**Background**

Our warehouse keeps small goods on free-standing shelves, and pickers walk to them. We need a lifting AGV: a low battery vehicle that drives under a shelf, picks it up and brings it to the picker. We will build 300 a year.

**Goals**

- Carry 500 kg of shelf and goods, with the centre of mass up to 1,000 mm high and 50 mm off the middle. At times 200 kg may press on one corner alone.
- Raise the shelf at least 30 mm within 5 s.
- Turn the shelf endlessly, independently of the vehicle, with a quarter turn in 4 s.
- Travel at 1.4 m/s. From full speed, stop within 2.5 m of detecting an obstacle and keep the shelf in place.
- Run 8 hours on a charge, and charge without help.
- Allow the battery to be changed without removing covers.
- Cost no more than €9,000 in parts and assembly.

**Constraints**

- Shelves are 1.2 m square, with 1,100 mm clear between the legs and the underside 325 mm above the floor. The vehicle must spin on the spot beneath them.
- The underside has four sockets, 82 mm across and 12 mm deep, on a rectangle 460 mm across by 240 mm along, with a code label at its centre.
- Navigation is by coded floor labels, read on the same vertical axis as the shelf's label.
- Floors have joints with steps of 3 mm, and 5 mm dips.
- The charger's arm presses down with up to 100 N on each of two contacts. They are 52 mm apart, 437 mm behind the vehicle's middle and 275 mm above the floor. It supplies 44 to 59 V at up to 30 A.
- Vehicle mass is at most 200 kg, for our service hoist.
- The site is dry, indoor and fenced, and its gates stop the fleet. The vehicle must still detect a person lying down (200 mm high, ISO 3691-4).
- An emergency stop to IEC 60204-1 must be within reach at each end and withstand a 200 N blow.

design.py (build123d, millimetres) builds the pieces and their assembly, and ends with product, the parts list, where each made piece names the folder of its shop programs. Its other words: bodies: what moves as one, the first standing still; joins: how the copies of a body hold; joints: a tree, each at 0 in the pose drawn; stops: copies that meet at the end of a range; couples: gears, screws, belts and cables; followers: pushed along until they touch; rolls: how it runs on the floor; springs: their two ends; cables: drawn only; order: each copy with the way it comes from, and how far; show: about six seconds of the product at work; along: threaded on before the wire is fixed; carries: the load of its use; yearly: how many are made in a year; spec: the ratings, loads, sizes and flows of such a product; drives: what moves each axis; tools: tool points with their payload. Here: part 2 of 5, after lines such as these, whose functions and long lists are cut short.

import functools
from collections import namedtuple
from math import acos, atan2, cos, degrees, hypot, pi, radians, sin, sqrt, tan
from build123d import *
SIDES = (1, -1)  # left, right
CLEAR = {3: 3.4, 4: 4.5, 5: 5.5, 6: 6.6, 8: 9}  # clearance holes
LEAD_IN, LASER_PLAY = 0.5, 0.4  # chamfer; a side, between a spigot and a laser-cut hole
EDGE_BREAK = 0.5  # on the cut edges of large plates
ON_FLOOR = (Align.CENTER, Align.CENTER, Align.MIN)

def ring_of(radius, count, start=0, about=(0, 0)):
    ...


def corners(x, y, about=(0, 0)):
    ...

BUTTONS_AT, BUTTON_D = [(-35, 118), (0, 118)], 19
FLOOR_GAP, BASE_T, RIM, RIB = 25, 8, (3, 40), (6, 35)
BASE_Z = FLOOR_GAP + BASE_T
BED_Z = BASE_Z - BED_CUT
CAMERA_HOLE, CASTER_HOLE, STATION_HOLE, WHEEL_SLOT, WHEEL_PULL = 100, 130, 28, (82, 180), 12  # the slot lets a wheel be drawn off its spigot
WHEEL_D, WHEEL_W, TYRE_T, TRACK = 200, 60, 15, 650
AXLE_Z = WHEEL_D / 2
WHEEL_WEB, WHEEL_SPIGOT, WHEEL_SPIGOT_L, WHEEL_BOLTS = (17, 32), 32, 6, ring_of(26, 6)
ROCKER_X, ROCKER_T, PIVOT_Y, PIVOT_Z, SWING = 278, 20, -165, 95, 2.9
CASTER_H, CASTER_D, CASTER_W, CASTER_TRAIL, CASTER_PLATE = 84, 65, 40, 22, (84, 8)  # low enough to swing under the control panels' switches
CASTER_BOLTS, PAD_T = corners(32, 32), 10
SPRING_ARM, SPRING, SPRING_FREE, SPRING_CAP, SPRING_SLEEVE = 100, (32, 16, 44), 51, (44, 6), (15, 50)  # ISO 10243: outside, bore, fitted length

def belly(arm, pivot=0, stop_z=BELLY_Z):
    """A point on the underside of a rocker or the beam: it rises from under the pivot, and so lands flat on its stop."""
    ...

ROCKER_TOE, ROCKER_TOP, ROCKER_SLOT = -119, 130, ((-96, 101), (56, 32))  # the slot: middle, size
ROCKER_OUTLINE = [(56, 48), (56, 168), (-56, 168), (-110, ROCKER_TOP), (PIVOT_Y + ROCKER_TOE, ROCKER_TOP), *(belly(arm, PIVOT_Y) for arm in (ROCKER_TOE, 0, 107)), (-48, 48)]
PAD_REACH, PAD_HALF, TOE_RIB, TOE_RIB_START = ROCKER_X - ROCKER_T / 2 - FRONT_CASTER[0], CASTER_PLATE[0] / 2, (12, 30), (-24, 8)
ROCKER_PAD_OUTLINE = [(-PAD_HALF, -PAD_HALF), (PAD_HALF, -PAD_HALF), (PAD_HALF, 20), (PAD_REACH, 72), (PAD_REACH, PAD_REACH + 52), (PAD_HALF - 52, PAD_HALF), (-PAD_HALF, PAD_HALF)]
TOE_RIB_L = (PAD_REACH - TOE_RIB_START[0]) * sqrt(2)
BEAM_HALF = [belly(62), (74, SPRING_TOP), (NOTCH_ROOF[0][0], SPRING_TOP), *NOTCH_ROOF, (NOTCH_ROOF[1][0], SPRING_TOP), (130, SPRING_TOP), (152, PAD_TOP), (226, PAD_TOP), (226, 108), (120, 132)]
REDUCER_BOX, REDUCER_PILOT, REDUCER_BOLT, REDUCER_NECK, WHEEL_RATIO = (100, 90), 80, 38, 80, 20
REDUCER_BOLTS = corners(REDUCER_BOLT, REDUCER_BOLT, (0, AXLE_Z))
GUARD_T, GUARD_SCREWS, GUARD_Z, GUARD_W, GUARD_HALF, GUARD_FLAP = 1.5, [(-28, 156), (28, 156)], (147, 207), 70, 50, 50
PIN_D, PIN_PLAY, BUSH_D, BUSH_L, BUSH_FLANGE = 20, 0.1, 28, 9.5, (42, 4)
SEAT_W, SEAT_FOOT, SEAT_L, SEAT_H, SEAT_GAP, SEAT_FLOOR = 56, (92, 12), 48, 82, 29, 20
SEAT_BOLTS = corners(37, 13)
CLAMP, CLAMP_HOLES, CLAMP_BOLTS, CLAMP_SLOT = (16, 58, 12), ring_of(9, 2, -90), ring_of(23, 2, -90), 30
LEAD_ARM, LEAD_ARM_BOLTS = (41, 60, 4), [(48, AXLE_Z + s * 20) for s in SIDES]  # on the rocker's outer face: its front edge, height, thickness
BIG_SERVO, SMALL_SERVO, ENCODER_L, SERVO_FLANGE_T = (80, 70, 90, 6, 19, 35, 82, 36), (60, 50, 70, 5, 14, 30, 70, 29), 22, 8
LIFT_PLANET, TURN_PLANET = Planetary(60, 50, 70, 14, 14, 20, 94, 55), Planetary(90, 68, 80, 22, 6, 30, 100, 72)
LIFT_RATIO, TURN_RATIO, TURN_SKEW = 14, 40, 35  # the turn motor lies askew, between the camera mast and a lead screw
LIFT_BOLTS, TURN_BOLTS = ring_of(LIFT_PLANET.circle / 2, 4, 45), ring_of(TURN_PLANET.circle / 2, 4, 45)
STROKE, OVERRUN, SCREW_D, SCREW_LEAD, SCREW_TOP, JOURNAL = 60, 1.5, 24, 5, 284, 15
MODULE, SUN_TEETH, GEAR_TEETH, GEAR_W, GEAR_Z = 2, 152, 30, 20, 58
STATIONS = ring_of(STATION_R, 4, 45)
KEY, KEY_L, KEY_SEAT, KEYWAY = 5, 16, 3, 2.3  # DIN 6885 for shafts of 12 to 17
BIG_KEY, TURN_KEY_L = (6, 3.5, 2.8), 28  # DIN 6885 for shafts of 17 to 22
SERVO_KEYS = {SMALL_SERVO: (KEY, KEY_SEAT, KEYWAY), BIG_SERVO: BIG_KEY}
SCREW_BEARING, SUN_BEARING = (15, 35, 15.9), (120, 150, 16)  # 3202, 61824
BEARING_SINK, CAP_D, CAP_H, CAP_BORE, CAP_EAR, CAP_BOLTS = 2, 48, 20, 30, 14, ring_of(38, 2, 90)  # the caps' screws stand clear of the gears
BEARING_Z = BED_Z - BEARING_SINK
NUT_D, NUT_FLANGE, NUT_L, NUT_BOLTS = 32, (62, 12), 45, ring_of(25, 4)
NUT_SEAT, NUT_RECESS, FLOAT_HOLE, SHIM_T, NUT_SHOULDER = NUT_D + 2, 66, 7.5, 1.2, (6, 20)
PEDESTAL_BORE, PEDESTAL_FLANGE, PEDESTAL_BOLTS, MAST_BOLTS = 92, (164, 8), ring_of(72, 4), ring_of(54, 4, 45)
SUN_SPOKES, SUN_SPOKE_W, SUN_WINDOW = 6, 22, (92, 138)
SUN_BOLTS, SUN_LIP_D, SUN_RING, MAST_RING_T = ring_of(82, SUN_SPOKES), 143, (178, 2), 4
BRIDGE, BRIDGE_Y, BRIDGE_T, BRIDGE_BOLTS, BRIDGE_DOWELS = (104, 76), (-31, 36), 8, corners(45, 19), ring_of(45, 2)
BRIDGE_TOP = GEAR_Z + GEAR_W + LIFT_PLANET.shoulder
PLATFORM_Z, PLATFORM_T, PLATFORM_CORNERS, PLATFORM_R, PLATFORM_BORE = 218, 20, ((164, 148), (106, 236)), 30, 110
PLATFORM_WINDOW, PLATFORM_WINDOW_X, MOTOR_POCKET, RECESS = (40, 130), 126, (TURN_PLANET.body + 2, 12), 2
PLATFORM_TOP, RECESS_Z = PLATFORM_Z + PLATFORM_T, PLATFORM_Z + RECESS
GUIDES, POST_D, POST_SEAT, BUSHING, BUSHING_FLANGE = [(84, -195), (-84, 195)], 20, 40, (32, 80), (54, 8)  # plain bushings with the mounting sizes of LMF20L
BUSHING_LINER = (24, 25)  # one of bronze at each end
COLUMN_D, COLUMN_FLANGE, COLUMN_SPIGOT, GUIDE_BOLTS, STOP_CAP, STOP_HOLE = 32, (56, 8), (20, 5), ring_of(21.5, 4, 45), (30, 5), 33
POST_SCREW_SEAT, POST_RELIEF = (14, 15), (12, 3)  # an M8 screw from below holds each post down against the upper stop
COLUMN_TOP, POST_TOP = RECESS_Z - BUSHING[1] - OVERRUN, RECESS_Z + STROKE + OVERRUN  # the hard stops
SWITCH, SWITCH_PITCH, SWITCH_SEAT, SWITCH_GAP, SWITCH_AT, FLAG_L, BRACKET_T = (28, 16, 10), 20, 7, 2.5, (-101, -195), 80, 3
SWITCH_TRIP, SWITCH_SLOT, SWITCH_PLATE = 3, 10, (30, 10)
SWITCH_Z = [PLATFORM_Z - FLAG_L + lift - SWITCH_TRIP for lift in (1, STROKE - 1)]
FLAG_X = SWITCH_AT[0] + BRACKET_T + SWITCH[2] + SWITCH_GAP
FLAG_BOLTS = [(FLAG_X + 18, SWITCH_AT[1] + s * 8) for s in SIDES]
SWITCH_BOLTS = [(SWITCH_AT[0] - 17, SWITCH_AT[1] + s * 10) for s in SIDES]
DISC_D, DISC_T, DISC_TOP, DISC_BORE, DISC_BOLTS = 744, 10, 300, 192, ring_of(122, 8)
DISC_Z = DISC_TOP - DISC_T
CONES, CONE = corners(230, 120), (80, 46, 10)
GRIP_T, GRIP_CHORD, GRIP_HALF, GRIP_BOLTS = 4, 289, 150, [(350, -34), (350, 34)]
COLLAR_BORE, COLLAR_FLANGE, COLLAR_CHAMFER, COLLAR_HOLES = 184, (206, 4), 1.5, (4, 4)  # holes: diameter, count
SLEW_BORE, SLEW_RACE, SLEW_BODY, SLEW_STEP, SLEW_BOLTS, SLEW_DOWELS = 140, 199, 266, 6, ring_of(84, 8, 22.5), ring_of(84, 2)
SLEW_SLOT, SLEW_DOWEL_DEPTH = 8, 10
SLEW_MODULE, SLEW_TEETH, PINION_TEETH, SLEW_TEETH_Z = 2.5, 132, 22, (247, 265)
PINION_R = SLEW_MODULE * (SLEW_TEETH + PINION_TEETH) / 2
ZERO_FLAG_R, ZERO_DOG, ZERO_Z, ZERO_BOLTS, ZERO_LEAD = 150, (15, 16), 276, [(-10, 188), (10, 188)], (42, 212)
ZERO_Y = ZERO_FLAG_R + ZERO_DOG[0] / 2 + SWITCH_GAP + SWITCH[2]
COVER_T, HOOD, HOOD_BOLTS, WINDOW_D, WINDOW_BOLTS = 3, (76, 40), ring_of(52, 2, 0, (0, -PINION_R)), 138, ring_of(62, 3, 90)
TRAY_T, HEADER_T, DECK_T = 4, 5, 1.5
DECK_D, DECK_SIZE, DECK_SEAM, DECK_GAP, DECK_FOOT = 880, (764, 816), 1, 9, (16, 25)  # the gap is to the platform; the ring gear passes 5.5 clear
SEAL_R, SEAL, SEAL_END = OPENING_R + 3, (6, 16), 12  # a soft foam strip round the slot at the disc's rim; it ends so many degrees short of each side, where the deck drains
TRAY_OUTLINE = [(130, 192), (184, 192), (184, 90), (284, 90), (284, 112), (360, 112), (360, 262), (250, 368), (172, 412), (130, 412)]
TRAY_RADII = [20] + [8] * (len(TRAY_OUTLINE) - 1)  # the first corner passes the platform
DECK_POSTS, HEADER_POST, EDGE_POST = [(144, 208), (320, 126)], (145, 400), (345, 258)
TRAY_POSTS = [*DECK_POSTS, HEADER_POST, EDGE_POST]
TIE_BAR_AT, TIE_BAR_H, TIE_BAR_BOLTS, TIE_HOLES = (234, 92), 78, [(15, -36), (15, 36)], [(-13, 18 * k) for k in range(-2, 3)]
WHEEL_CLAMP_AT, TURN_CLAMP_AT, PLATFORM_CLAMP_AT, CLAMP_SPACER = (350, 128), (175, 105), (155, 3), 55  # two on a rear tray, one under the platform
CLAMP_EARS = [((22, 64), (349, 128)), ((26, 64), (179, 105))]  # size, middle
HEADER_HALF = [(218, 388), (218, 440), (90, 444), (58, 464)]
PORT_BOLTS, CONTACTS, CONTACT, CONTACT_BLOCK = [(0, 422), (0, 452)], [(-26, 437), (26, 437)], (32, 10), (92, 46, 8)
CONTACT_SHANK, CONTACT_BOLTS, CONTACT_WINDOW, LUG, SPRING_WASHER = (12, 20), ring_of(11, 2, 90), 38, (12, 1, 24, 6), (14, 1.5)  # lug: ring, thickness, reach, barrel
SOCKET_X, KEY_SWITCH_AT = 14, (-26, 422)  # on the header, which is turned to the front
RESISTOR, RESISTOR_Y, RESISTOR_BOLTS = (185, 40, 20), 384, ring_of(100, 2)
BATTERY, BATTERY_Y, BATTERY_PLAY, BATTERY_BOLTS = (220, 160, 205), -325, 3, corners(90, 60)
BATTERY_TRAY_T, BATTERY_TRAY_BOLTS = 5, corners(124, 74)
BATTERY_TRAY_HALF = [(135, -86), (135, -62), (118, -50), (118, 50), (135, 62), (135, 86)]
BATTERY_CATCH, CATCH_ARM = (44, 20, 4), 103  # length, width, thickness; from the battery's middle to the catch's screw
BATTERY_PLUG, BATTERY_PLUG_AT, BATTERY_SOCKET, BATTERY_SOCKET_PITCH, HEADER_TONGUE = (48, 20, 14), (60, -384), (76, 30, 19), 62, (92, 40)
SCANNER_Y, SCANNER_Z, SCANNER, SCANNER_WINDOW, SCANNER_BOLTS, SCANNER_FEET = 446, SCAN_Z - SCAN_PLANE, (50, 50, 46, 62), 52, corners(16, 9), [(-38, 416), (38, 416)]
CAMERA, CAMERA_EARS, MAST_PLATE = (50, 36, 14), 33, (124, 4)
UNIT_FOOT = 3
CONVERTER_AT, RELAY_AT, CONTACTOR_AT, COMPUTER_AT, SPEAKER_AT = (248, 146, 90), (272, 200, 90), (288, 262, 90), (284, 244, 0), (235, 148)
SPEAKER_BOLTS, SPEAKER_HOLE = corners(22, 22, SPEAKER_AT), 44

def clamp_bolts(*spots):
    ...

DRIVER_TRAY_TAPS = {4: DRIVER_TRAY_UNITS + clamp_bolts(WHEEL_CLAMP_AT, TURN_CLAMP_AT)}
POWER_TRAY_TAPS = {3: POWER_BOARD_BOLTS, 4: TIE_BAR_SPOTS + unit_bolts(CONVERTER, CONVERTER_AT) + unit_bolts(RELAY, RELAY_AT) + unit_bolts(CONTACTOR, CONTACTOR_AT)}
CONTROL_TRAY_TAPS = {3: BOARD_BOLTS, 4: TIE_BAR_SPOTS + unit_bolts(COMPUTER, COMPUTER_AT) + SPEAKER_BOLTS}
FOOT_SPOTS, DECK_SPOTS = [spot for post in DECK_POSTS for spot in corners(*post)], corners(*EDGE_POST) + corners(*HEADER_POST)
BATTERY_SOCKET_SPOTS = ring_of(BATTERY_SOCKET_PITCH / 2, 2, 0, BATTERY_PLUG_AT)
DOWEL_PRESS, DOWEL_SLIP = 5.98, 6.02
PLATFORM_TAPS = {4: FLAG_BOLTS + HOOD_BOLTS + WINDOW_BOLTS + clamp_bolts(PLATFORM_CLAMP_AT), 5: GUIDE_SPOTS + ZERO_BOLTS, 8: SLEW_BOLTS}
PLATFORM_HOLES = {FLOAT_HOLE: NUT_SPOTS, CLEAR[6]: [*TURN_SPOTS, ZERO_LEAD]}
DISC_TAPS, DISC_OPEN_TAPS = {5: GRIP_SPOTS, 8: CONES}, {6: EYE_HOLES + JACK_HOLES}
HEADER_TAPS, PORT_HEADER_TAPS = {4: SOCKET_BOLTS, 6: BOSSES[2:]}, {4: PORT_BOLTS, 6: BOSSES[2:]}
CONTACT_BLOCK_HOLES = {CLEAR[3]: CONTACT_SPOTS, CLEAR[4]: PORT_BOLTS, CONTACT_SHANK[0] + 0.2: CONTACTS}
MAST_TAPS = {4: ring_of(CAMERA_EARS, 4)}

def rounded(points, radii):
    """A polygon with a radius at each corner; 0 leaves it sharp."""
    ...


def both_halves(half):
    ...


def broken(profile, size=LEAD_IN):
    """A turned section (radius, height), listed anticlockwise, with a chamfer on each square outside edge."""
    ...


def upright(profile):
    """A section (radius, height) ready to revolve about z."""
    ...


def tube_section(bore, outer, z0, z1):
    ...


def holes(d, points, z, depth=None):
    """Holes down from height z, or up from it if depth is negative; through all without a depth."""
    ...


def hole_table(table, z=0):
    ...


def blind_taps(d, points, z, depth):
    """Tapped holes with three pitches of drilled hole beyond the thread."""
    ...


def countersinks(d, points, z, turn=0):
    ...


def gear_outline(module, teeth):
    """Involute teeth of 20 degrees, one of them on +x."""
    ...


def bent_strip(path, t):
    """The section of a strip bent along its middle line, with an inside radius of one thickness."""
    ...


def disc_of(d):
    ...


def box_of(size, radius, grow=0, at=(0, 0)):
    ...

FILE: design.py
# ---------------------------------------------------------------- suspension
def slot_of(at, size, turn=0):
    with BuildSketch() as s:
        with Locations(at):
            SlotOverall(*size, rotation=turn)
    return s.sketch


def make_rocker():
    with BuildPart() as p:
        extrude(rounded(ROCKER_OUTLINE, [14, 14, 20, 40, 10, 4, 0, 4, 8]), ROCKER_T)
        extrude(slot_of(*ROCKER_SLOT), ROCKER_T, mode=Mode.SUBTRACT)
        hole_table({REDUCER_PILOT: [(0, AXLE_Z)], BUSH_D: [(PIVOT_Y, PIVOT_Z)], CLEAR[8]: REDUCER_BOLTS, 5: GUARD_SCREWS + LEAD_ARM_BOLTS})
    return p.part


def make_caster_beam():
    with BuildPart() as p:
        radii = [10, 0, 0, 6, 6, 0, 4, 10, 0, 8, 60]
        extrude(rounded([belly(0), *both_halves(BEAM_HALF)], [0, *radii, *radii[::-1]]), ROCKER_T)
        holes(BUSH_D, [(0, PIVOT_Z)], 0)
    return p.part


def make_rocker_pad():
    with BuildPart() as p:
        extrude(rounded(ROCKER_PAD_OUTLINE, [8, 8, 40, 0, 0, 20, 8]), PAD_T)
        holes(8, CASTER_BOLTS, 0)
    return p.part


def make_rocker_rib():
    """Flat bar along x, mitred where it meets the rocker."""
    half = TOE_RIB[0] / 2
    with BuildPart() as p:
        extrude(rounded([(0, -half), (TOE_RIB_L - half, -half), (TOE_RIB_L + half, half), (0, half)], 0), TOE_RIB[1] / 2, both=True)
    return p.part


def make_beam_pad():
    with BuildPart() as p:
        extrude(box_of((CASTER_PLATE[0],) * 2, 8), PAD_T)
        holes(8, CASTER_BOLTS, 0)
    return p.part


def make_spring_cap():
    """The beam bears on it at both sides of the screw; it tilts with the beam on its sleeve."""
    with BuildPart() as p:
        extrude(disc_of(SPRING_CAP[0]), SPRING_CAP[1])
        holes(SPRING_SLEEVE[0] + 2 * LASER_PLAY, [(0, 0)], 0)
    return p.part


def make_beam_spring():
    outer, bore, length = SPRING
    with BuildPart() as p:
        revolve(upright(tube_section(bore, outer, 0, length)), Axis.Z)
    return p.part


def seat_section():
    half = [(SEAT_FOOT[0] / 2, 0), (SEAT_FOOT[0] / 2, SEAT_FOOT[1]), (SEAT_W / 2, SEAT_FOOT[1]), (SEAT_W / 2, SEAT_H), (SEAT_GAP / 2, SEAT_H), (SEAT_GAP / 2, SEAT_FLOOR)]
    radii = [1, 2, 2, 4, 2, 3]
    return rounded(both_halves(half), radii + radii[::-1])


def make_pivot_seat():
    with BuildPart() as p:
        extrude(Plane.XZ * seat_section(), SEAT_L / 2, both=True)
        holes(CLEAR[8], SEAT_BOLTS, 0)
        with Locations(Location((0, 0, PIVOT_Z - BASE_Z), (0, 90, 0))):
            Hole(PIN_D / 2)
    return p.part


PIN_L = SEAT_W - 0.2
PIN_PROFILE = broken([(0, -4), (14, -4), (14, 0), ((PIN_D - PIN_PLAY) / 2, 0), ((PIN_D - PIN_PLAY) / 2, PIN_L), (0, PIN_L)], 1)
BUSH_PROFILE = broken([(PIN_D / 2, -BUSH_FLANGE[1]), (BUSH_FLANGE[0] / 2, -BUSH_FLANGE[1]), (BUSH_FLANGE[0] / 2, 0), (BUSH_D / 2 + 0.025, 0), (BUSH_D / 2 + 0.025, BUSH_L), (PIN_D / 2, BUSH_L)])
END_TAP = 20  # depth of the threads in shaft ends


def make_pivot_pin():
    with BuildPart() as p:
        revolve(upright(PIN_PROFILE), Axis.Z)
        blind_taps(8, [(0, 0)], PIN_L, END_TAP)
    return p.part


def make_pivot_bush():
    with BuildPart() as p:
        revolve(upright(BUSH_PROFILE), Axis.Z)
    return p.part


def rubber_buffer(d, height):
    with BuildPart() as p:
        Cylinder(d / 2, height, align=ON_FLOOR)
        extrude(disc_of(6), -BASE_T)
    return p.part


GUARD_WEB = [(GUARD_T / 2, GUARD_Z[0]), (GUARD_T / 2, GUARD_Z[1]), (GUARD_W, GUARD_Z[1])]
GUARD_ROOF = both_halves([(GUARD_HALF + GUARD_FLAP * cos(pi / 4), GUARD_Z[1] - GUARD_FLAP * sin(pi / 4)), (GUARD_HALF, GUARD_Z[1])])
GUARD_WEB_W, GUARD_RELIEF = 80, 6


def make_wheel_guard():
    with BuildPart() as p:
        extrude(Plane.XZ * bent_strip(GUARD_WEB, GUARD_T), GUARD_WEB_W / 2, both=True)
        extrude(Plane.YZ.offset(GUARD_RELIEF) * bent_strip(GUARD_ROOF, GUARD_T), GUARD_W - GUARD_RELIEF)
        for y, z in GUARD_SCREWS:
            extrude(Plane.YZ * Pos(y, z) * disc_of(CLEAR[5]), GUARD_T, mode=Mode.SUBTRACT)
    return p.part


def make_wheel():
    rim_r = WHEEL_D / 2 - TYRE_T
    with BuildPart() as p:
        revolve(upright(broken([(WHEEL_SPIGOT / 2, WHEEL_WEB[0]), (rim_r - 10, WHEEL_WEB[0]), (rim_r - 8, 0), (rim_r, 0), (rim_r, WHEEL_W), (rim_r - 8, WHEEL_W), (rim_r - 11, WHEEL_WEB[1]), (WHEEL_SPIGOT / 2, WHEEL_WEB[1])])), Axis.Z)
        hole_table({CLEAR[8]: WHEEL_BOLTS, 24: ring_of(56, 6, 30)})
    return p.part


def make_tyre():
    with BuildPart() as p:
        revolve(Plane.XZ * rounded(tube_section(WHEEL_D - 2 * TYRE_T, WHEEL_D, 0, WHEEL_W), [0, 6, 6, 0]), Axis.Z)
    return p.part


CASTER_RACE = CASTER_H - CASTER_PLATE[1]


def make_caster_plate():
    with BuildPart() as p:
        extrude(Pos(0, 0, CASTER_RACE) * box_of((CASTER_PLATE[0],) * 2, 8), CASTER_PLATE[1])
        holes(CLEAR[8], CASTER_BOLTS, 0)
        holes(30.1, [(0, 0)], 0)
        holes(40, [(0, 0)], CASTER_H, 3.95)
    return p.part


def make_caster_fork():
    cheek = rounded([(-24, CASTER_RACE - 7), (CASTER_TRAIL - 10, CASTER_D / 2 - 12), (CASTER_TRAIL + 13, CASTER_D / 2 - 12), (24, CASTER_RACE - 7)], [0, 8, 8, 0])
    with BuildPart() as p:
        revolve(upright([(0, CASTER_RACE - 9), (35, CASTER_RACE - 9), (35, CASTER_RACE - 6), (31, CASTER_RACE - 0.05), (15, CASTER_RACE - 0.05), (15, CASTER_H - 3.9), (19, CASTER_H - 3.9), (19, CASTER_H - 1), (0, CASTER_H - 1)]), Axis.Z)
        for s in SIDES:
            extrude(Plane.YZ.offset(s * (CASTER_W / 2 + 0.3)) * cheek, s * 4)
        extrude(Plane.YZ * Pos(CASTER_TRAIL, CASTER_D / 2) * disc_of(12), CASTER_W / 2 + 4.5, both=True)
    return p.part


def make_caster_wheel():
    with BuildPart() as p:
        revolve(Plane.XZ * rounded(tube_section(12.1, CASTER_D, -CASTER_W / 2, CASTER_W / 2), [0, 5, 5, 0]), Axis.Z)
    return p.part


# ---------------------------------------------------------------- servo motors and reducers
RUN = 0.1  # play inside a bought unit


def servo_bolts(servo):
    return ring_of(servo[2] / 2, 4, 45)


def servo_section(servo):
    with BuildSketch() as s:
        RectangleRounded(servo[0], servo[0], 4)
        with Locations(*corners(servo[0] / 2, servo[0] / 2)):
            RectangleRounded(*(servo[0] - servo[2] / sqrt(2) + 2.2 * servo[3],) * 2, servo[3], mode=Mode.SUBTRACT)
    return s.sketch


def servo_case(servo):
    """IEC flange, pilot and stator frame; the shaft points to +z."""
    frame, pilot, _, screw, shaft, _, case, _ = servo
    with BuildPart() as p:
        extrude(box_of((frame, frame), 5), -SERVO_FLANGE_T)
        extrude(servo_section(servo), -case)
        extrude(disc_of(pilot - 0.03), 3)
        holes(CLEAR[screw], servo_bolts(servo), 0)
        holes(shaft + RUN, [(0, 0)], 0)
        holes(frame * 0.55 + 1, [(0, 0)], -12, case - 20)
    return p.part


def servo_rotor(servo):
    frame, _, _, _, shaft, out, case, _ = servo
    key, seat, _ = SERVO_KEYS[servo]
    with BuildPart() as p:
        revolve(upright(broken([(0, 1 - case), (shaft / 2, 1 - case), (shaft / 2, 8 + RUN - case), (frame * 0.275, 8 + RUN - case), (frame * 0.275, -12 - RUN), (shaft / 2, -12 - RUN), (shaft / 2, out), (0, out)])), Axis.Z)
        extrude(Plane.YZ.offset(shaft / 2 - 1) * Pos(0, out - KEY_L / 2 - 2) * key_outline(key), 1 + key - seat)
    return p.part


def servo_brake(servo):
    with BuildPart() as p:
        extrude(servo_section(servo), -servo[7])
        chamfer(p.faces().sort_by(Axis.Z)[-1].edges(), 0.6)
    return p.part


SERVO_PLUGS, SERVO_PLUG_H = (-9, 9), 10


def servo_encoder(servo):
    """The end cap with the encoder, and keyed sockets for power and signal on its +x side."""
    with BuildPart() as p:
        extrude(servo_section(servo), -ENCODER_L)
        chamfer(p.faces().sort_by(Axis.Z)[0].edges(), 2)
        for y in SERVO_PLUGS:
            extrude(Plane.YZ.offset(servo[0] / 2) * Pos(y, 1 - ENCODER_L / 2) * disc_of(14), SERVO_PLUG_H)
    return p.part


WHEEL_PLUGS_Y = REDUCER_NECK + BIG_SERVO[6] + BIG_SERVO[7] + ENCODER_L / 2 - 1
LEAD_ARM_TAPS = {4: clamp_bolts((WHEEL_PLUGS_Y, AXLE_Z))}


def clamp_slot(spot, way):
    """The opening for a clamp's leads, open to the plate's edge along x, so that no plug has to be threaded."""
    return box_of((CLAMP_SLOT, CLAMP_SLOT), 4, 0, (spot[0] + way * (CLAMP_SLOT / 2 - 6), spot[1]))


def make_lead_arm():
    """Holds a clamp beside the wheel motor's plugs, so that the leads flex behind it."""
    (start, height, t), end = LEAD_ARM, WHEEL_PLUGS_Y + CLAMP[0] / 2 + 1
    with BuildPart() as p:
        extrude(box_of((end - start, height), 5, 0, ((start + end) / 2, AXLE_Z)), t)
        extrude(clamp_slot((WHEEL_PLUGS_Y, AXLE_Z), 1), t, mode=Mode.SUBTRACT)
        hole_table({CLEAR[5]: LEAD_ARM_BOLTS, **LEAD_ARM_TAPS})
    return p.part


def lead_clamp(leads):
    with BuildPart() as p:
        extrude(box_of(CLAMP, 3), CLAMP[2])
        hole_table({CLEAR[4]: CLAMP_BOLTS, **{d: [spot] for (d, _), spot in zip(leads, CLAMP_HOLES)}})
    return p.part


HUB_SCREW, HUB_SCREW_L = Pos(0, 0, 18) * Rot(0, -90, 0), 6


def input_flange(servo, plane):
    """The adaptor that takes a servo on that plane, whose normal points into the reducer."""
    extrude(plane * box_of((servo[0],) * 2, 5), 10)
    extrude(plane * disc_of(servo[1]), 4, mode=Mode.SUBTRACT)
    for at in servo_bolts(servo):
        extrude(plane * Pos(*at) * disc_of(servo[3]), 10, mode=Mode.SUBTRACT)
    extrude(plane * HUB_SCREW * disc_of(8), servo[0], mode=Mode.SUBTRACT)  # for the hub screw's key


def reducer_input(servo, length):
    """The input pinion with its keyed hub; the motor's face is at z = 0."""
    shaft, hub, (key, _, keyway) = servo[4], servo[4] + 14, SERVO_KEYS[servo]
    with BuildPart() as p:
        revolve(upright([(shaft / 2, 5), (hub / 2, 5), (hub / 2, length - 10), (hub / 2 - 6, length), (0, length), (0, servo[5] + 1), (shaft / 2, servo[5] + 1)]), Axis.Z)
        Box(shaft / 2 + keyway, key, servo[5], align=(Align.MIN, Align.CENTER, Align.MIN), mode=Mode.SUBTRACT)
        extrude(HUB_SCREW * disc_of(5), hub, mode=Mode.SUBTRACT)
    return p.part


WHEEL_MOTOR_SEAT = Plane(origin=(0, REDUCER_NECK, -REDUCER_BOX[1] / 2), x_dir=(0, 0, 1), z_dir=(0, -1, 0))
SKEW = Vector(0, 1, 0).rotate(Axis.Z, -TURN_SKEW)
TURN_MOTOR_SEAT = Plane(origin=-SKEW * TURN_PLANET.neck - Vector(0, 0, TURN_PLANET.axis), x_dir=(0, 0, 1), z_dir=SKEW)
LIFT_MOTOR_SEAT = Plane(origin=(0, LIFT_PLANET.neck, -LIFT_PLANET.axis), x_dir=(1, 0, 0), z_dir=(0, -1, 0))
WHEEL_FACE = TRACK / 2 - WHEEL_W / 2 + WHEEL_WEB[0] - (ROCKER_X - ROCKER_T / 2)


def make_wheel_reducer():
    side, depth = REDUCER_BOX
    with BuildPart() as p:
        extrude(box_of((side, side), 10), -depth)
        extrude(disc_of(REDUCER_PILOT - 0.04), ROCKER_T + 4)
        extrude(WHEEL_MOTOR_SEAT.offset(5) * disc_of(72), REDUCER_NECK - side / 2)
        input_flange(BIG_SERVO, WHEEL_MOTOR_SEAT)
        revolve(upright([(0, 2 - depth), (15.05, 2 - depth), (15.05, 10 - depth), (42, 10 - depth), (42, -8), (35.05, -8), (35.05, 30), (0, 30)]), Axis.Z, mode=Mode.SUBTRACT)
        extrude(WHEEL_MOTOR_SEAT * disc_of(BIG_SERVO[4] + 14 + RUN), REDUCER_NECK - 20, mode=Mode.SUBTRACT)
        holes(8, corners(REDUCER_BOLT, REDUCER_BOLT), 0, 20)
    return p.part


def make_wheel_reducer_output():
    depth, spigot = REDUCER_BOX[1], WHEEL_SPIGOT / 2 - 0.02
    with BuildPart() as p:
        revolve(upright(broken([(0, 2 + RUN - depth), (15, 2 + RUN - depth), (15, -26), (40, -26), (40, -8 - RUN), (35, -8 - RUN), (35, WHEEL_FACE), (spigot, WHEEL_FACE), (spigot, WHEEL_FACE + WHEEL_SPIGOT_L), (0, WHEEL_FACE + WHEEL_SPIGOT_L)])), Axis.Z)
        holes(8, WHEEL_BOLTS, WHEEL_FACE, 20)
    return p.part


def shaft_end(unit):
    return unit.shoulder + unit.width - 0.5


def shoulder_r(unit):
    return unit.shaft / 2 + 4


def planetary_case(unit, bolts, seat):
    """Pilot and the motor's neck, with the room in the housing for the carrier and the bevel stage."""
    room, neck = unit.body / 2 - 7, unit.neck - unit.body / 2
    extrude(disc_of(unit.pilot - 0.03), 5)
    extrude(seat.offset(5) * disc_of(SMALL_SERVO[0] - 8), neck + 5)
    input_flange(SMALL_SERVO, seat)
    revolve(upright([(0, -unit.axis - 20), (room, -unit.axis - 20), (room, -20), (shoulder_r(unit) + RUN / 2, -20), (shoulder_r(unit) + RUN / 2, 6), (0, 6)]), Axis.Z, mode=Mode.SUBTRACT)
    extrude(seat * disc_of(SMALL_SERVO[4] + 14 + RUN), unit.neck - 10, mode=Mode.SUBTRACT)
    holes(6, bolts, 0, 12)


def planetary_output(unit, key, key_l, washer):
    (width, seat, _), r, journal, carrier, foot = key, unit.shaft / 2 - 0.01, shoulder_r(unit), unit.body / 2 - 8, -unit.axis - 19
    with BuildPart() as p:
        revolve(upright(broken([(0, foot), (journal, foot), (journal, -45), (carrier, -45), (carrier, -20 - RUN), (journal, -20 - RUN), (journal, unit.shoulder), (r, unit.shoulder), (r, shaft_end(unit)), (0, shaft_end(unit))])), Axis.Z)
        extrude(Plane.YZ.offset(r - 1) * Pos(0, unit.shoulder + unit.width / 2) * key_outline(width, key_l), 1 + width - seat)
        holes(washer[0], [(0, 0)], shaft_end(unit), 2.5 * washer[0])
    return p.part


def planetary_input(unit):
    return reducer_input(SMALL_SERVO, unit.neck - shoulder_r(unit) - 1)


def make_turn_reducer():
    with BuildPart() as p:
        extrude(disc_of(TURN_PLANET.body), -TURN_PLANET.axis - TURN_PLANET.body / 2)
        chamfer(p.faces().sort_by(Axis.Z)[0].edges(), 3)
        planetary_case(TURN_PLANET, TURN_BOLTS, TURN_MOTOR_SEAT)
    return p.part


def make_lift_reducer():
    side = LIFT_PLANET.body
    with BuildPart() as p:
        extrude(box_of((side, side), 8), -12)
        extrude(disc_of(side - 2), -LIFT_PLANET.axis)
        extrude(Pos(0, 0, -LIFT_PLANET.axis) * box_of((side, side), 5), side / 2, both=True)
        planetary_case(LIFT_PLANET, LIFT_BOLTS, LIFT_MOTOR_SEAT)
    return p.part


# ---------------------------------------------------------------- lift
def key_outline(width=KEY, length=KEY_L):
    """DIN 6885 A. The key is h9 and the hub's keyway JS9, so that both flanks seat and the reversing drives have no lash there."""
    with BuildSketch() as s:
        SlotOverall(length, width, rotation=90)
    return s.sketch


def make_key():
    with BuildPart() as p:
        extrude(Plane.YZ * key_outline(), KEY)
    return p.part


def bearing_ring(bearing, outer):
    bore, d, w = bearing
    middle, ridge = (bore + d) / 4, (d - bore) / 10
    gap = RUN / 2 if outer else 0
    race = [(middle - ridge + gap, 0), (middle - ridge + gap, w / 4 - gap), (middle + gap, w / 4 - gap), (middle + gap, 3 * w / 4 + gap), (middle - ridge + gap, 3 * w / 4 + gap), (middle - ridge + gap, w)]
    if outer:
        race = [(middle + ridge, 0), (middle + ridge, 0.5), (race[0][0], 0.5), *race[1:-1], (race[0][0], w - 0.5), (middle + ridge, w - 0.5), (middle + ridge, w)]
    far = (d if outer else bore) / 2
    edge = -0.5 if outer else 0.5
    with BuildPart() as p:
        revolve(upright([*race, (far + edge, w), (far, w - 0.5), (far, 0.5), (far + edge, 0)]), Axis.Z)
    return p.part


SUN_SEAT_Z, SCREW_GEAR_Z = GEAR_Z - BED_Z, GEAR_Z - BEARING_Z
PEDESTAL_H, PEDESTAL_SPIGOT = SUN_SEAT_Z + SUN_BEARING[2] - 0.1, CAMERA_HOLE - 0.15
PEDESTAL_PROFILE = broken([(PEDESTAL_BORE / 2, -4), (PEDESTAL_SPIGOT / 2, -4), (PEDESTAL_SPIGOT / 2, 0), (PEDESTAL_FLANGE[0] / 2, 0), (PEDESTAL_FLANGE[0] / 2, PEDESTAL_FLANGE[1]), (SUN_BEARING[0] / 2 + 4, PEDESTAL_FLANGE[1]),
                           (SUN_BEARING[0] / 2 + 4, SUN_SEAT_Z), (SUN_BEARING[0] / 2 + 0.005, SUN_SEAT_Z), (SUN_BEARING[0] / 2 + 0.005, PEDESTAL_H), (PEDESTAL_BORE / 2, PEDESTAL_H)])
SUN_TIP = MODULE * (SUN_TEETH + 2) / 2
SUN_BORE = [(SUN_LIP_D / 2 + LEAD_IN, GEAR_W), (SUN_LIP_D / 2, GEAR_W - LEAD_IN), (SUN_LIP_D / 2, SUN_BEARING[2]), (SUN_BEARING[1] / 2, SUN_BEARING[2]), (SUN_BEARING[1] / 2, LEAD_IN), (SUN_BEARING[1] / 2 + LEAD_IN, 0)]
GEAR_TIP, HUB_R, HUB_L = MODULE * (GEAR_TEETH + 2) / 2, 11.5, SCREW_GEAR_Z - SCREW_BEARING[2]
SCREW_GEAR_PROFILE = broken([(JOURNAL / 2, -HUB_L), (HUB_R, -HUB_L), (HUB_R, 0), (GEAR_TIP, 0), (GEAR_TIP, GEAR_W), (JOURNAL / 2, GEAR_W)])
LIFT_PINION_PROFILE = broken(tube_section(LIFT_PLANET.shaft, 2 * GEAR_TIP, 0, LIFT_PLANET.width))
TURN_PINION_PROFILE = broken(tube_section(TURN_PLANET.shaft, SLEW_MODULE * (PINION_TEETH + 2), 0, TURN_PLANET.width))
CAP_SEAT = SCREW_BEARING[2] - BEARING_SINK
COLUMN_H, SPIGOT_R = COLUMN_TOP - BED_Z, COLUMN_SPIGOT[0] / 2 - 0.015
POST_FLOOR, POST_SCREW_Z = COLUMN_H - POST_SEAT, POST_SCREW_SEAT[1] - COLUMN_SPIGOT[1]
COLUMN_BORE = [(POST_RELIEF[0] / 2, POST_FLOOR), (POST_RELIEF[0] / 2, POST_FLOOR - POST_RELIEF[1]), (CLEAR[8] / 2, POST_FLOOR - POST_RELIEF[1] - LEAD_IN),
               (CLEAR[8] / 2, POST_SCREW_Z), (POST_SCREW_SEAT[0] / 2, POST_SCREW_Z), (POST_SCREW_SEAT[0] / 2, -COLUMN_SPIGOT[1])]
COLUMN_PROFILE = broken([*COLUMN_BORE, (SPIGOT_R, -COLUMN_SPIGOT[1]), (SPIGOT_R, 0), (COLUMN_FLANGE[0] / 2, 0), (COLUMN_FLANGE[0] / 2, COLUMN_FLANGE[1]), (COLUMN_D / 2, COLUMN_FLANGE[1]), (COLUMN_D / 2, COLUMN_H), (POST_D / 2 - 0.025, COLUMN_H), (POST_D / 2 - 0.025, POST_FLOOR)])
POST_L = POST_TOP - COLUMN_TOP + POST_SEAT
POST_PROFILE = broken(tube_section(0, POST_D, 0, POST_L), 1)
STOP_CAP_PROFILE = broken(tube_section(0, STOP_CAP[0], 0, STOP_CAP[1]))


def make_pedestal():
    with BuildPart() as p:
        revolve(upright(PEDESTAL_PROFILE), Axis.Z)
        holes(CLEAR[6], PEDESTAL_BOLTS, 0)
        blind_taps(5, MAST_BOLTS, PEDESTAL_H, 12)
    return p.part


def sun_windows():
    with BuildSketch() as s:
        Circle(SUN_WINDOW[1])
        Circle(SUN_WINDOW[0], mode=Mode.SUBTRACT)
        with PolarLocations(sum(SUN_WINDOW) / 2, SUN_SPOKES):
            Rectangle(SUN_WINDOW[0], SUN_SPOKE_W, mode=Mode.SUBTRACT)
        fillet(s.vertices(), 12)
    return s.sketch


def make_sun_gear():
    with BuildPart() as p:
        extrude(gear_outline(MODULE, SUN_TEETH), GEAR_W, dir=(0, 0, 1))
        revolve(upright([(0, GEAR_W), *SUN_BORE, (0, 0)]), Axis.Z, mode=Mode.SUBTRACT)
        extrude(sun_windows(), GEAR_W, mode=Mode.SUBTRACT)
        blind_taps(4, SUN_BOLTS, 0, -10)
    return p.part


def make_sun_ring():
    with BuildPart() as p:
        extrude(disc_of(SUN_RING[0]), SUN_RING[1])
        hole_table({SUN_LIP_D: [(0, 0)], CLEAR[4]: SUN_BOLTS})
    return p.part


def make_mast_ring():
    with BuildPart() as p:
        extrude(disc_of(SUN_BEARING[0] + 8), MAST_RING_T)
        hole_table({PEDESTAL_BORE: [(0, 0)], CLEAR[5]: MAST_BOLTS})
    return p.part


def keyed_gear(profile, module, teeth, bore, key=KEY, keyway=KEYWAY):
    with BuildPart() as p:
        revolve(upright(profile), Axis.Z)
        extrude(gear_outline(module, teeth), 2 * GEAR_W, both=True, mode=Mode.INTERSECT)
        Box(bore / 2 + keyway, key, 4 * GEAR_W, align=(Align.MIN, Align.CENTER, Align.CENTER), mode=Mode.SUBTRACT)
    return p.part


def make_screw_gear():
    return keyed_gear(SCREW_GEAR_PROFILE, MODULE, GEAR_TEETH, JOURNAL)


def make_lift_pinion():
    return keyed_gear(LIFT_PINION_PROFILE, MODULE, GEAR_TEETH, LIFT_PLANET.shaft)


def make_turn_pinion():
    return keyed_gear(TURN_PINION_PROFILE, SLEW_MODULE, PINION_TEETH, TURN_PLANET.shaft, BIG_KEY[0], BIG_KEY[2])


def cap_outline():
    with BuildSketch() as s:
        Circle(CAP_D / 2)
        SlotCenterToCenter(2 * CAP_BOLTS[0][1], CAP_EAR, rotation=90)
        fillet(s.vertices().filter_by(lambda v: abs(hypot(v.X, v.Y) - CAP_D / 2) < 0.01 and abs(v.Y) > 1), 14)
    return s.sketch


def make_bearing_cap():
    """Holds the bearing's outer ring down in its seat in the bed."""
    with BuildPart() as p:
        extrude(cap_outline(), CAP_H)
        hole_table({CAP_BORE: [(0, 0)], CLEAR[5]: CAP_BOLTS})
        holes(SCREW_BEARING[1], [(0, 0)], 0, -CAP_SEAT)
        chamfer(p.edges().filter_by(GeomType.CIRCLE).filter_by(lambda c: abs(c.radius - SCREW_BEARING[1] / 2) < 0.01).sort_by(Axis.Z)[0], LEAD_IN)
    return p.part


def make_lead_screw():
    shoulder, r, top = SCREW_GEAR_Z + GEAR_W, JOURNAL / 2, SCREW_TOP - BEARING_Z
    with BuildPart() as p:
        revolve(upright(broken([(0, 0.3), (r, 0.3), (r, shoulder), (SCREW_D / 2, shoulder), (SCREW_D / 2, top), (0, top)])), Axis.Z)
        extrude(Plane.YZ.offset(r - KEY_SEAT) * Pos(0, shoulder - GEAR_W / 2) * key_outline(), KEY, mode=Mode.SUBTRACT)
        holes(6, [(0, 0)], 0, -18)
    return p.part


def make_lead_nut():
    r, (flange, t) = NUT_D / 2 - 0.03, NUT_FLANGE
    with BuildPart() as p:
        revolve(upright(broken([(SCREW_D / 2 + RUN / 2, -NUT_L), (r, -NUT_L), (r, -t), (flange / 2, -t), (flange / 2, 0), (r, 0), (r, 8), (SCREW_D / 2 + RUN / 2, 8)])), Axis.Z)
        holes(5, NUT_BOLTS, 0)
    return p.part


def make_nut_shim():
    with BuildPart() as p:
        extrude(disc_of(NUT_FLANGE[0]), SHIM_T)
        hole_table({NUT_D + LASER_PLAY: [(0, 0)], CLEAR[6]: NUT_BOLTS})
    return p.part


BRIDGE_H = BRIDGE_TOP - BED_Z


def bridge_section():
    half = [(BRIDGE[1] / 2, BRIDGE_H - BRIDGE_T), (BRIDGE[1] / 2, 0), (BRIDGE[0] / 2, 0), (BRIDGE[0] / 2, BRIDGE_H)]
    return rounded(both_halves(half), [3, 1, 1, 1.5, 1.5, 1, 1, 3])


def make_lift_bridge():
    with BuildPart() as p:
        extrude(Plane.XZ.offset(-BRIDGE_Y[1]) * bridge_section(), BRIDGE_Y[1] - BRIDGE_Y[0])
        hole_table({LIFT_PLANET.pilot: [(0, 0)], CLEAR[6]: LIFT_BOLTS + BRIDGE_BOLTS})
        holes(DOWEL_SLIP, BRIDGE_DOWELS, 0, -12)
    return p.part


def make_guide_column():
    with BuildPart() as p:
        revolve(upright(COLUMN_PROFILE), Axis.Z)
        holes(CLEAR[5], GUIDE_BOLTS, 0)
    return p.part


def make_guide_post():
    with BuildPart() as p:
        revolve(upright(POST_PROFILE), Axis.Z)
        blind_taps(6, [(0, 0)], POST_L, END_TAP)
        blind_taps(8, [(0, 0)], 0, -END_TAP)
    return p.part


def make_stop_cap():
    with BuildPart() as p:
        revolve(upright(STOP_CAP_PROFILE), Axis.Z)
        countersinks(6, [(0, 0)], STOP_CAP[1])
    return p.part


def make_guide_bushing():
    (d, length), (flange, t), (liner_d, liner_l), r = BUSHING, BUSHING_FLANGE, BUSHING_LINER, POST_D / 2 + 0.02
    with BuildPart() as p:
        revolve(upright(broken([(r, -length), (d / 2, -length), (d / 2, -t), (flange / 2, -t), (flange / 2, 0), (r, 0)])), Axis.Z)
        revolve(upright(tube_section(0, liner_d, liner_l - length, -liner_l)), Axis.Z, mode=Mode.SUBTRACT)
        holes(CLEAR[5], GUIDE_BOLTS, 0)
    return p.part


def platform_outline(grow=0):
    (x0, y0), (x1, y1) = PLATFORM_CORNERS
    with BuildSketch() as s:
        add(rounded(both_halves([(x1, -y1), (x0, -y0), (x0, y0), (x1, y1)]), PLATFORM_R))
        if grow:
            offset(amount=grow)
    return s.sketch

def motor_pocket():
    """Round at the reducer, and open to the platform's edge."""
    return slot_of((0, -PINION_R - MOTOR_POCKET[0] / 4), (1.5 * MOTOR_POCKET[0], MOTOR_POCKET[0]), 90)


def platform_windows():
    return [box_of(PLATFORM_WINDOW, 15, 0, (s * PLATFORM_WINDOW_X, 0)) for s in SIDES]


def make_platform():
    with BuildPart() as p:
        extrude(platform_outline(), PLATFORM_T)
        extrude(motor_pocket(), MOTOR_POCKET[1], mode=Mode.SUBTRACT)
        for window in platform_windows():
            extrude(window, PLATFORM_T, mode=Mode.SUBTRACT)
        holes(NUT_RECESS, STATIONS, 0, -RECESS)
        holes(BUSHING_FLANGE[0] + 0.04, GUIDES, 0, -RECESS)
        hole_table({PLATFORM_BORE: [(0, 0)], NUT_SEAT: STATIONS, STOP_HOLE: GUIDES, TURN_PLANET.pilot: [(0, -PINION_R)], DOWEL_PRESS: SLEW_DOWELS})
        hole_table(PLATFORM_HOLES)
        hole_table(PLATFORM_TAPS)
    return p.part


# Bent brackets: middle line (x, z), width along y, thickness, holes through the level legs (d: [(x, y)]), holes through the upright (d: [(y, z)])
SWITCH_SLOTS = [(s * SWITCH_PITCH / 2, z - BED_Z) for z in SWITCH_Z for s in SIDES]
SWITCH_BRACKET = ([(-28, BRACKET_T / 2), (BRACKET_T / 2, BRACKET_T / 2), (BRACKET_T / 2, SWITCH_Z[1] + 12 - BED_Z)], 38, BRACKET_T,
                  {CLEAR[5]: [(x - SWITCH_AT[0], y - SWITCH_AT[1]) for x, y in SWITCH_BOLTS]}, {})
ZERO_BRACKET = ([(28, BRACKET_T / 2), (BRACKET_T / 2, BRACKET_T / 2), (BRACKET_T / 2, ZERO_Z + 8 - PLATFORM_TOP)], 38, BRACKET_T,
                {CLEAR[5]: [(y - ZERO_Y, x) for x, y in ZERO_BOLTS]}, {3: [(s * SWITCH_PITCH / 2, ZERO_Z - PLATFORM_TOP) for s in SIDES]})
LIFT_FLAG = ([(26, -1), (1, -1), (1, -FLAG_L)], 30, 2, {CLEAR[4]: [(x - FLAG_X, y - SWITCH_AT[1]) for x, y in FLAG_BOLTS]}, {})
TIE_BAR = ([(24, BRACKET_T / 2), (BRACKET_T / 2, BRACKET_T / 2), (BRACKET_T / 2, TIE_BAR_H - BRACKET_T / 2), (-22, TIE_BAR_H - BRACKET_T / 2)], 96, BRACKET_T, {CLEAR[4]: TIE_BAR_BOLTS, 5: TIE_HOLES}, {})
SCANNER_SHELF = SCANNER_Z - BASE_Z - 1
SCANNER_BRACKET = ([(408, 1), (427, 1), (427, SCANNER_SHELF), (466, SCANNER_SHELF)], 96, 2,
                   {CLEAR[5]: [(y, x) for x, y in SCANNER_FEET], CLEAR[4]: [(SCANNER_Y + y, x) for x, y in SCANNER_BOLTS]}, {})


def bracket(path, width, t, level_holes, upright_holes):
    with BuildPart() as p:
        extrude(Plane.XZ * bent_strip(path, t), width / 2, both=True)
        hole_table(level_holes)
        for d, points in upright_holes.items():
            with Locations(*[Location((0, y, z), (0, 90, 0)) for y, z in points]):
                Hole(d / 2)
    return p.part


def make_switch_bracket():
    with BuildPart() as p:
        add(bracket(*SWITCH_BRACKET))
        for spot in SWITCH_SLOTS:
            extrude(Plane.YZ * slot_of(spot, (SWITCH_SLOT + CLEAR[3], CLEAR[3]), 90), BRACKET_T, mode=Mode.SUBTRACT)
    return p.part


SWITCH_PLATE_TAPS = {3: ring_of(SWITCH_PITCH / 2, 2)}


def make_switch_plate():
    """The nut of a limit switch, behind the bracket's slots."""
    with BuildPart() as p:
        extrude(box_of(SWITCH_PLATE, 2), BRACKET_T)
        hole_table(SWITCH_PLATE_TAPS)
    return p.part


def make_zero_bracket():
    return bracket(*ZERO_BRACKET)


def make_lift_flag():
    return bracket(*LIFT_FLAG)


def make_scanner_bracket():
    return bracket(*SCANNER_BRACKET)


def make_tie_bar():
    """The harness is tied to it on each side of a wheel bay."""
    return bracket(*TIE_BAR)


def make_proximity_switch():
    with BuildPart() as p:
        extrude(box_of(SWITCH, 2), SWITCH[2])
        holes(CLEAR[3], ring_of(SWITCH_PITCH / 2, 2), 0)
        holes(6.2, ring_of(SWITCH_PITCH / 2, 2), SWITCH[2], SWITCH[2] - SWITCH_SEAT)
    return p.part


# ---------------------------------------------------------------- turntable
SLEW_H = DISC_Z - PLATFORM_TOP
SLEW_BOLT_SEAT = SLEW_H - SLEW_STEP - 11
COLLAR_PROFILE = broken([(COLLAR_BORE / 2, -COLLAR_FLANGE[1]), (COLLAR_FLANGE[0] / 2 - 0.04, -COLLAR_FLANGE[1]), (COLLAR_FLANGE[0] / 2 - 0.04, 0), (DISC_BORE / 2 - LASER_PLAY, 0), (DISC_BORE / 2 - LASER_PLAY, DISC_T),
                         (COLLAR_BORE / 2 + COLLAR_CHAMFER, DISC_T), (COLLAR_BORE / 2, DISC_T - COLLAR_CHAMFER)])
CONE_PROFILE = [(0, 0), (CONE[0] / 2, 0), (CONE[0] / 2, 3), (CONE[1] / 2, CONE[2]), (0, CONE[2])]


def slew_race(gap):
    r, z = SLEW_RACE / 2, SLEW_H / 2
    return [(r + gap, z - 7 - gap), (r + 7 + 2 * gap, z), (r + gap, z + 7 + gap)]


def make_slewing_inner_ring():
    """One dowel places it in a round hole; the other clocks it in a radial slot, so that their distance needn't be close"""
    top = SLEW_H - SLEW_STEP
    with BuildPart() as p:
        revolve(upright(broken([(SLEW_BORE / 2, 0), (SLEW_RACE / 2, 0), *slew_race(0), (SLEW_RACE / 2, top), (SLEW_BORE / 2, top)], 1)), Axis.Z)
        holes(CLEAR[8], SLEW_BOLTS, 0)
        holes(14, SLEW_BOLTS, top, top - SLEW_BOLT_SEAT)
        holes(DOWEL_SLIP, SLEW_DOWELS[:1], 0, -SLEW_DOWEL_DEPTH)
        extrude(slot_of(SLEW_DOWELS[1], (SLEW_SLOT, DOWEL_SLIP)), SLEW_DOWEL_DEPTH, mode=Mode.SUBTRACT)
    return p.part


def make_slewing_outer_ring():
    r, recess = SLEW_RACE / 2 + RUN / 2, SLEW_H - COLLAR_FLANGE[1]
    with BuildPart() as p:
        extrude(Pos(0, 0, SLEW_TEETH_Z[0] - PLATFORM_TOP) * gear_outline(SLEW_MODULE, SLEW_TEETH), SLEW_TEETH_Z[1] - SLEW_TEETH_Z[0], dir=(0, 0, 1))
        extrude(Pos(0, 0, SLEW_STEP) * disc_of(SLEW_BODY), SLEW_H - SLEW_STEP)
        revolve(upright([(0, 0), (r, 0), *slew_race(RUN / 2), (r, recess), (COLLAR_FLANGE[0] / 2, recess), (COLLAR_FLANGE[0] / 2, SLEW_H), (0, SLEW_H)]), Axis.Z, mode=Mode.SUBTRACT)
        holes(8, DISC_BOLTS, SLEW_H, 20)
        holes(6, [(0, ZERO_FLAG_R)], SLEW_TEETH_Z[1] - PLATFORM_TOP, 14)
    return p.part


def make_zero_dog():
    """A steel sleeve on the gear ring, which the zero switch sees once a turn"""
    with BuildPart() as p:
        revolve(upright(broken(tube_section(6.4, ZERO_DOG[0], 0, ZERO_DOG[1]))), Axis.Z)
    return p.part


def make_pinion_hood():
    """Keeps a hand under the raised disc out of the mesh"""
    side, h = HOOD
    with BuildPart() as p:
        extrude(box_of((side, side), 4), h)
        extrude(box_of((2 * HOOD_BOLTS[0][0] + 14, 16), 4), COVER_T)
        extrude(box_of((side - 2 * COVER_T,) * 2, 1), h - COVER_T, mode=Mode.SUBTRACT)
        holes(SLEW_MODULE * (SLEW_TEETH + 2) + 2 * COVER_T, [(0, PINION_R)], 0)
        holes(CLEAR[4], [(x, y + PINION_R) for x, y in HOOD_BOLTS], 0)
    return p.part


def make_camera_window():
    """Shuts the floor of the disc's opening against hands and dirt"""
    with BuildPart() as p:
        extrude(disc_of(WINDOW_D), COVER_T)
        holes(CLEAR[4], WINDOW_BOLTS, 0)
    return p.part


def make_disc():
    with BuildPart() as p:
        extrude(disc_of(DISC_D), DISC_T)
        holes(DISC_BORE, [(0, 0)], 0)
        hole_table(DISC_OPEN_TAPS)
        chamfer(p.edges().filter_by(GeomType.CIRCLE), EDGE_BREAK)
        countersinks(8, DISC_BOLTS, DISC_T)
        hole_table(DISC_TAPS)
    return p.part


def make_collar():
    with BuildPart() as p:
        revolve(upright(COLLAR_PROFILE), Axis.Z)
        for x, y in ring_of(1, COLLAR_HOLES[1]):
            extrude(Plane((0, 0, DISC_T / 2), z_dir=(x, y, 0)) * disc_of(COLLAR_HOLES[0]), DISC_BORE, mode=Mode.SUBTRACT)
    return p.part


def make_locating_cone():
    with BuildPart() as p:
        revolve(upright(CONE_PROFILE), Axis.Z)
        countersinks(8, [(0, 0)], CONE[2])
    return p.part


def make_grip_pad():
    with BuildPart() as p:
        with BuildSketch() as s:
            Circle(DISC_D / 2 - 2)
            with Locations((GRIP_CHORD, 0)):
                Rectangle(DISC_D, 2 * GRIP_HALF, align=(Align.MIN, Align.CENTER), mode=Mode.INTERSECT)
            fillet(s.vertices().filter_by(lambda v: abs(v.Y) > 1), 14)
        extrude(amount=GRIP_T)
        holes(CLEAR[8], GRIP_BOLTS, 0)
    return p.part


# ---------------------------------------------------------------- trays and electrics
def tray(taps, openings=None):
    with BuildPart() as p:
        extrude(rounded(TRAY_OUTLINE, TRAY_RADII), TRAY_T)
        hole_table({CLEAR[6]: TRAY_POSTS, **(openings or {})})
        hole_table(taps)
    return p.part


def make_driver_tray():
    with BuildPart() as p:
        add(tray({}))
        for (size, middle), spot, way in zip(CLAMP_EARS, (WHEEL_CLAMP_AT, TURN_CLAMP_AT), SIDES):
            extrude(box_of(size, 4, 0, middle), TRAY_T)
            extrude(clamp_slot(spot, way), TRAY_T, mode=Mode.SUBTRACT)
        hole_table(DRIVER_TRAY_TAPS)
    return p.part


def make_power_tray():
    return tray(POWER_TRAY_TAPS)


def make_control_tray():
    return tray(CONTROL_TRAY_TAPS, {SPEAKER_HOLE: [SPEAKER_AT]})


def header(taps, openings):
    with BuildPart() as p:
        extrude(rounded(both_halves(HEADER_HALF), 12), HEADER_T)
        hole_table({CLEAR[6]: corners(*HEADER_POST)[2:], **openings})
        hole_table(taps)
    return p.part


def make_header():
    """The battery's socket hangs under its tongue."""
    with BuildPart() as p:
        add(header(HEADER_TAPS, {BUTTON_D + 0.3: [KEY_SWITCH_AT]}))
        extrude(box_of(HEADER_TONGUE, 8, 0, (-BATTERY_PLUG_AT[0], -BATTERY_PLUG_AT[1])), HEADER_T)
        holes(CLEAR[4], [(-x, -y) for x, y in BATTERY_SOCKET_SPOTS], 0)
    return p.part


def make_port_header():
    return header(PORT_HEADER_TAPS, {CONTACT_WINDOW: CONTACTS})


def make_deck():
    """Half of the black cover that shows when the disc is raised. It roofs the electrics; its screws stand outside the disc, so with the shell off it slides out at any height of the lift."""
    with BuildPart() as p:
        with BuildSketch() as s:
            Circle(DECK_D / 2)
            Rectangle(*DECK_SIZE, mode=Mode.INTERSECT)
            fillet(s.vertices(), 30)
        extrude(amount=DECK_T)
        split(bisect_by=Plane.XZ.offset(DECK_SEAM / 2))
        extrude(platform_outline(DECK_GAP), DECK_T, mode=Mode.SUBTRACT)
        holes(CLEAR[6], [(x, y) for x, y in DECK_SPOTS if y < 0], 0)
    return p.part


def make_deck_seal():
    """Drawn at its free height; the shell presses it down by 2.5."""
    with BuildPart() as p:
        revolve(Rot(0, 0, 180 + SEAL_END) * upright(tube_section(2 * SEAL_R, 2 * (SEAL_R + SEAL[0]), 0, SEAL[1])), Axis.Z, 180 - 2 * SEAL_END)
    return p.part


def make_camera_plate():
    with BuildPart() as p:
        extrude(disc_of(MAST_PLATE[0]), MAST_PLATE[1])
        holes(CLEAR[5], MAST_BOLTS, 0)
        hole_table(MAST_TAPS)
    return p.part


def make_contact_block():
    with BuildPart() as p:
        extrude(box_of(CONTACT_BLOCK, 6, 0, (0, CONTACTS[0][1])), CONTACT_BLOCK[2])
        hole_table(CONTACT_BLOCK_HOLES)
    return p.part


CONTACT_PROFILE = broken([(0, -CONTACT_SHANK[1]), (CONTACT_SHANK[0] / 2, -CONTACT_SHANK[1]), (CONTACT_SHANK[0] / 2, 0), (CONTACT[0] / 2, 0), (CONTACT[0] / 2, CONTACT[1]), (0, CONTACT[1])])
CONTACT_TAP, CONTACT_BOLT_TAP = 16, 6


def make_contact():
    """Two screws hold it on the block; its lug is clamped to the shank's end, metal on metal."""
    with BuildPart() as p:
        revolve(upright(CONTACT_PROFILE), Axis.Z)
        blind_taps(6, [(0, 0)], -CONTACT_SHANK[1], -CONTACT_TAP)
        blind_taps(3, CONTACT_BOLTS, 0, -CONTACT_BOLT_TAP)
    return p.part


def make_contact_lug():
    ring, t, reach, barrel = LUG
    with BuildPart() as p:
        extrude(disc_of(ring), -t)
        extrude(box_of((barrel, reach), 1, 0, (0, 1 - reach / 2)), -t)
        extrude(Plane.XZ.offset(reach) * Pos(0, -barrel / 2 + 0.2) * disc_of(barrel), -reach / 2)
        holes(6.4, [(0, 0)], 0)
    return p.part


def make_brake_resistor():
    with BuildPart() as p:
        extrude(box_of(RESISTOR, 2), RESISTOR[2])
        extrude(box_of((2 * RESISTOR_BOLTS[0][0] + 14, RESISTOR[1] - 10), 3), UNIT_FOOT)
        holes(CLEAR[4], RESISTOR_BOLTS, 0)
    return p.part


def make_battery_tray():
    with BuildPart() as p:
        extrude(rounded(both_halves(BATTERY_TRAY_HALF), 8), BATTERY_TRAY_T)
        countersinks(5, BATTERY_BOLTS + BATTERY_TRAY_BOLTS, 0, 180)
    return p.part


def make_battery_catch():
    """Holds the battery's tray when the tray's own screws are out; it turns aside on its loosened screw."""
    length, width, t = BATTERY_CATCH
    with BuildPart() as p:
        extrude(slot_of(((length - width) / 2, 0), (length, width)), t)
        countersinks(5, [(0, 0)], 0, 180)
    return p.part
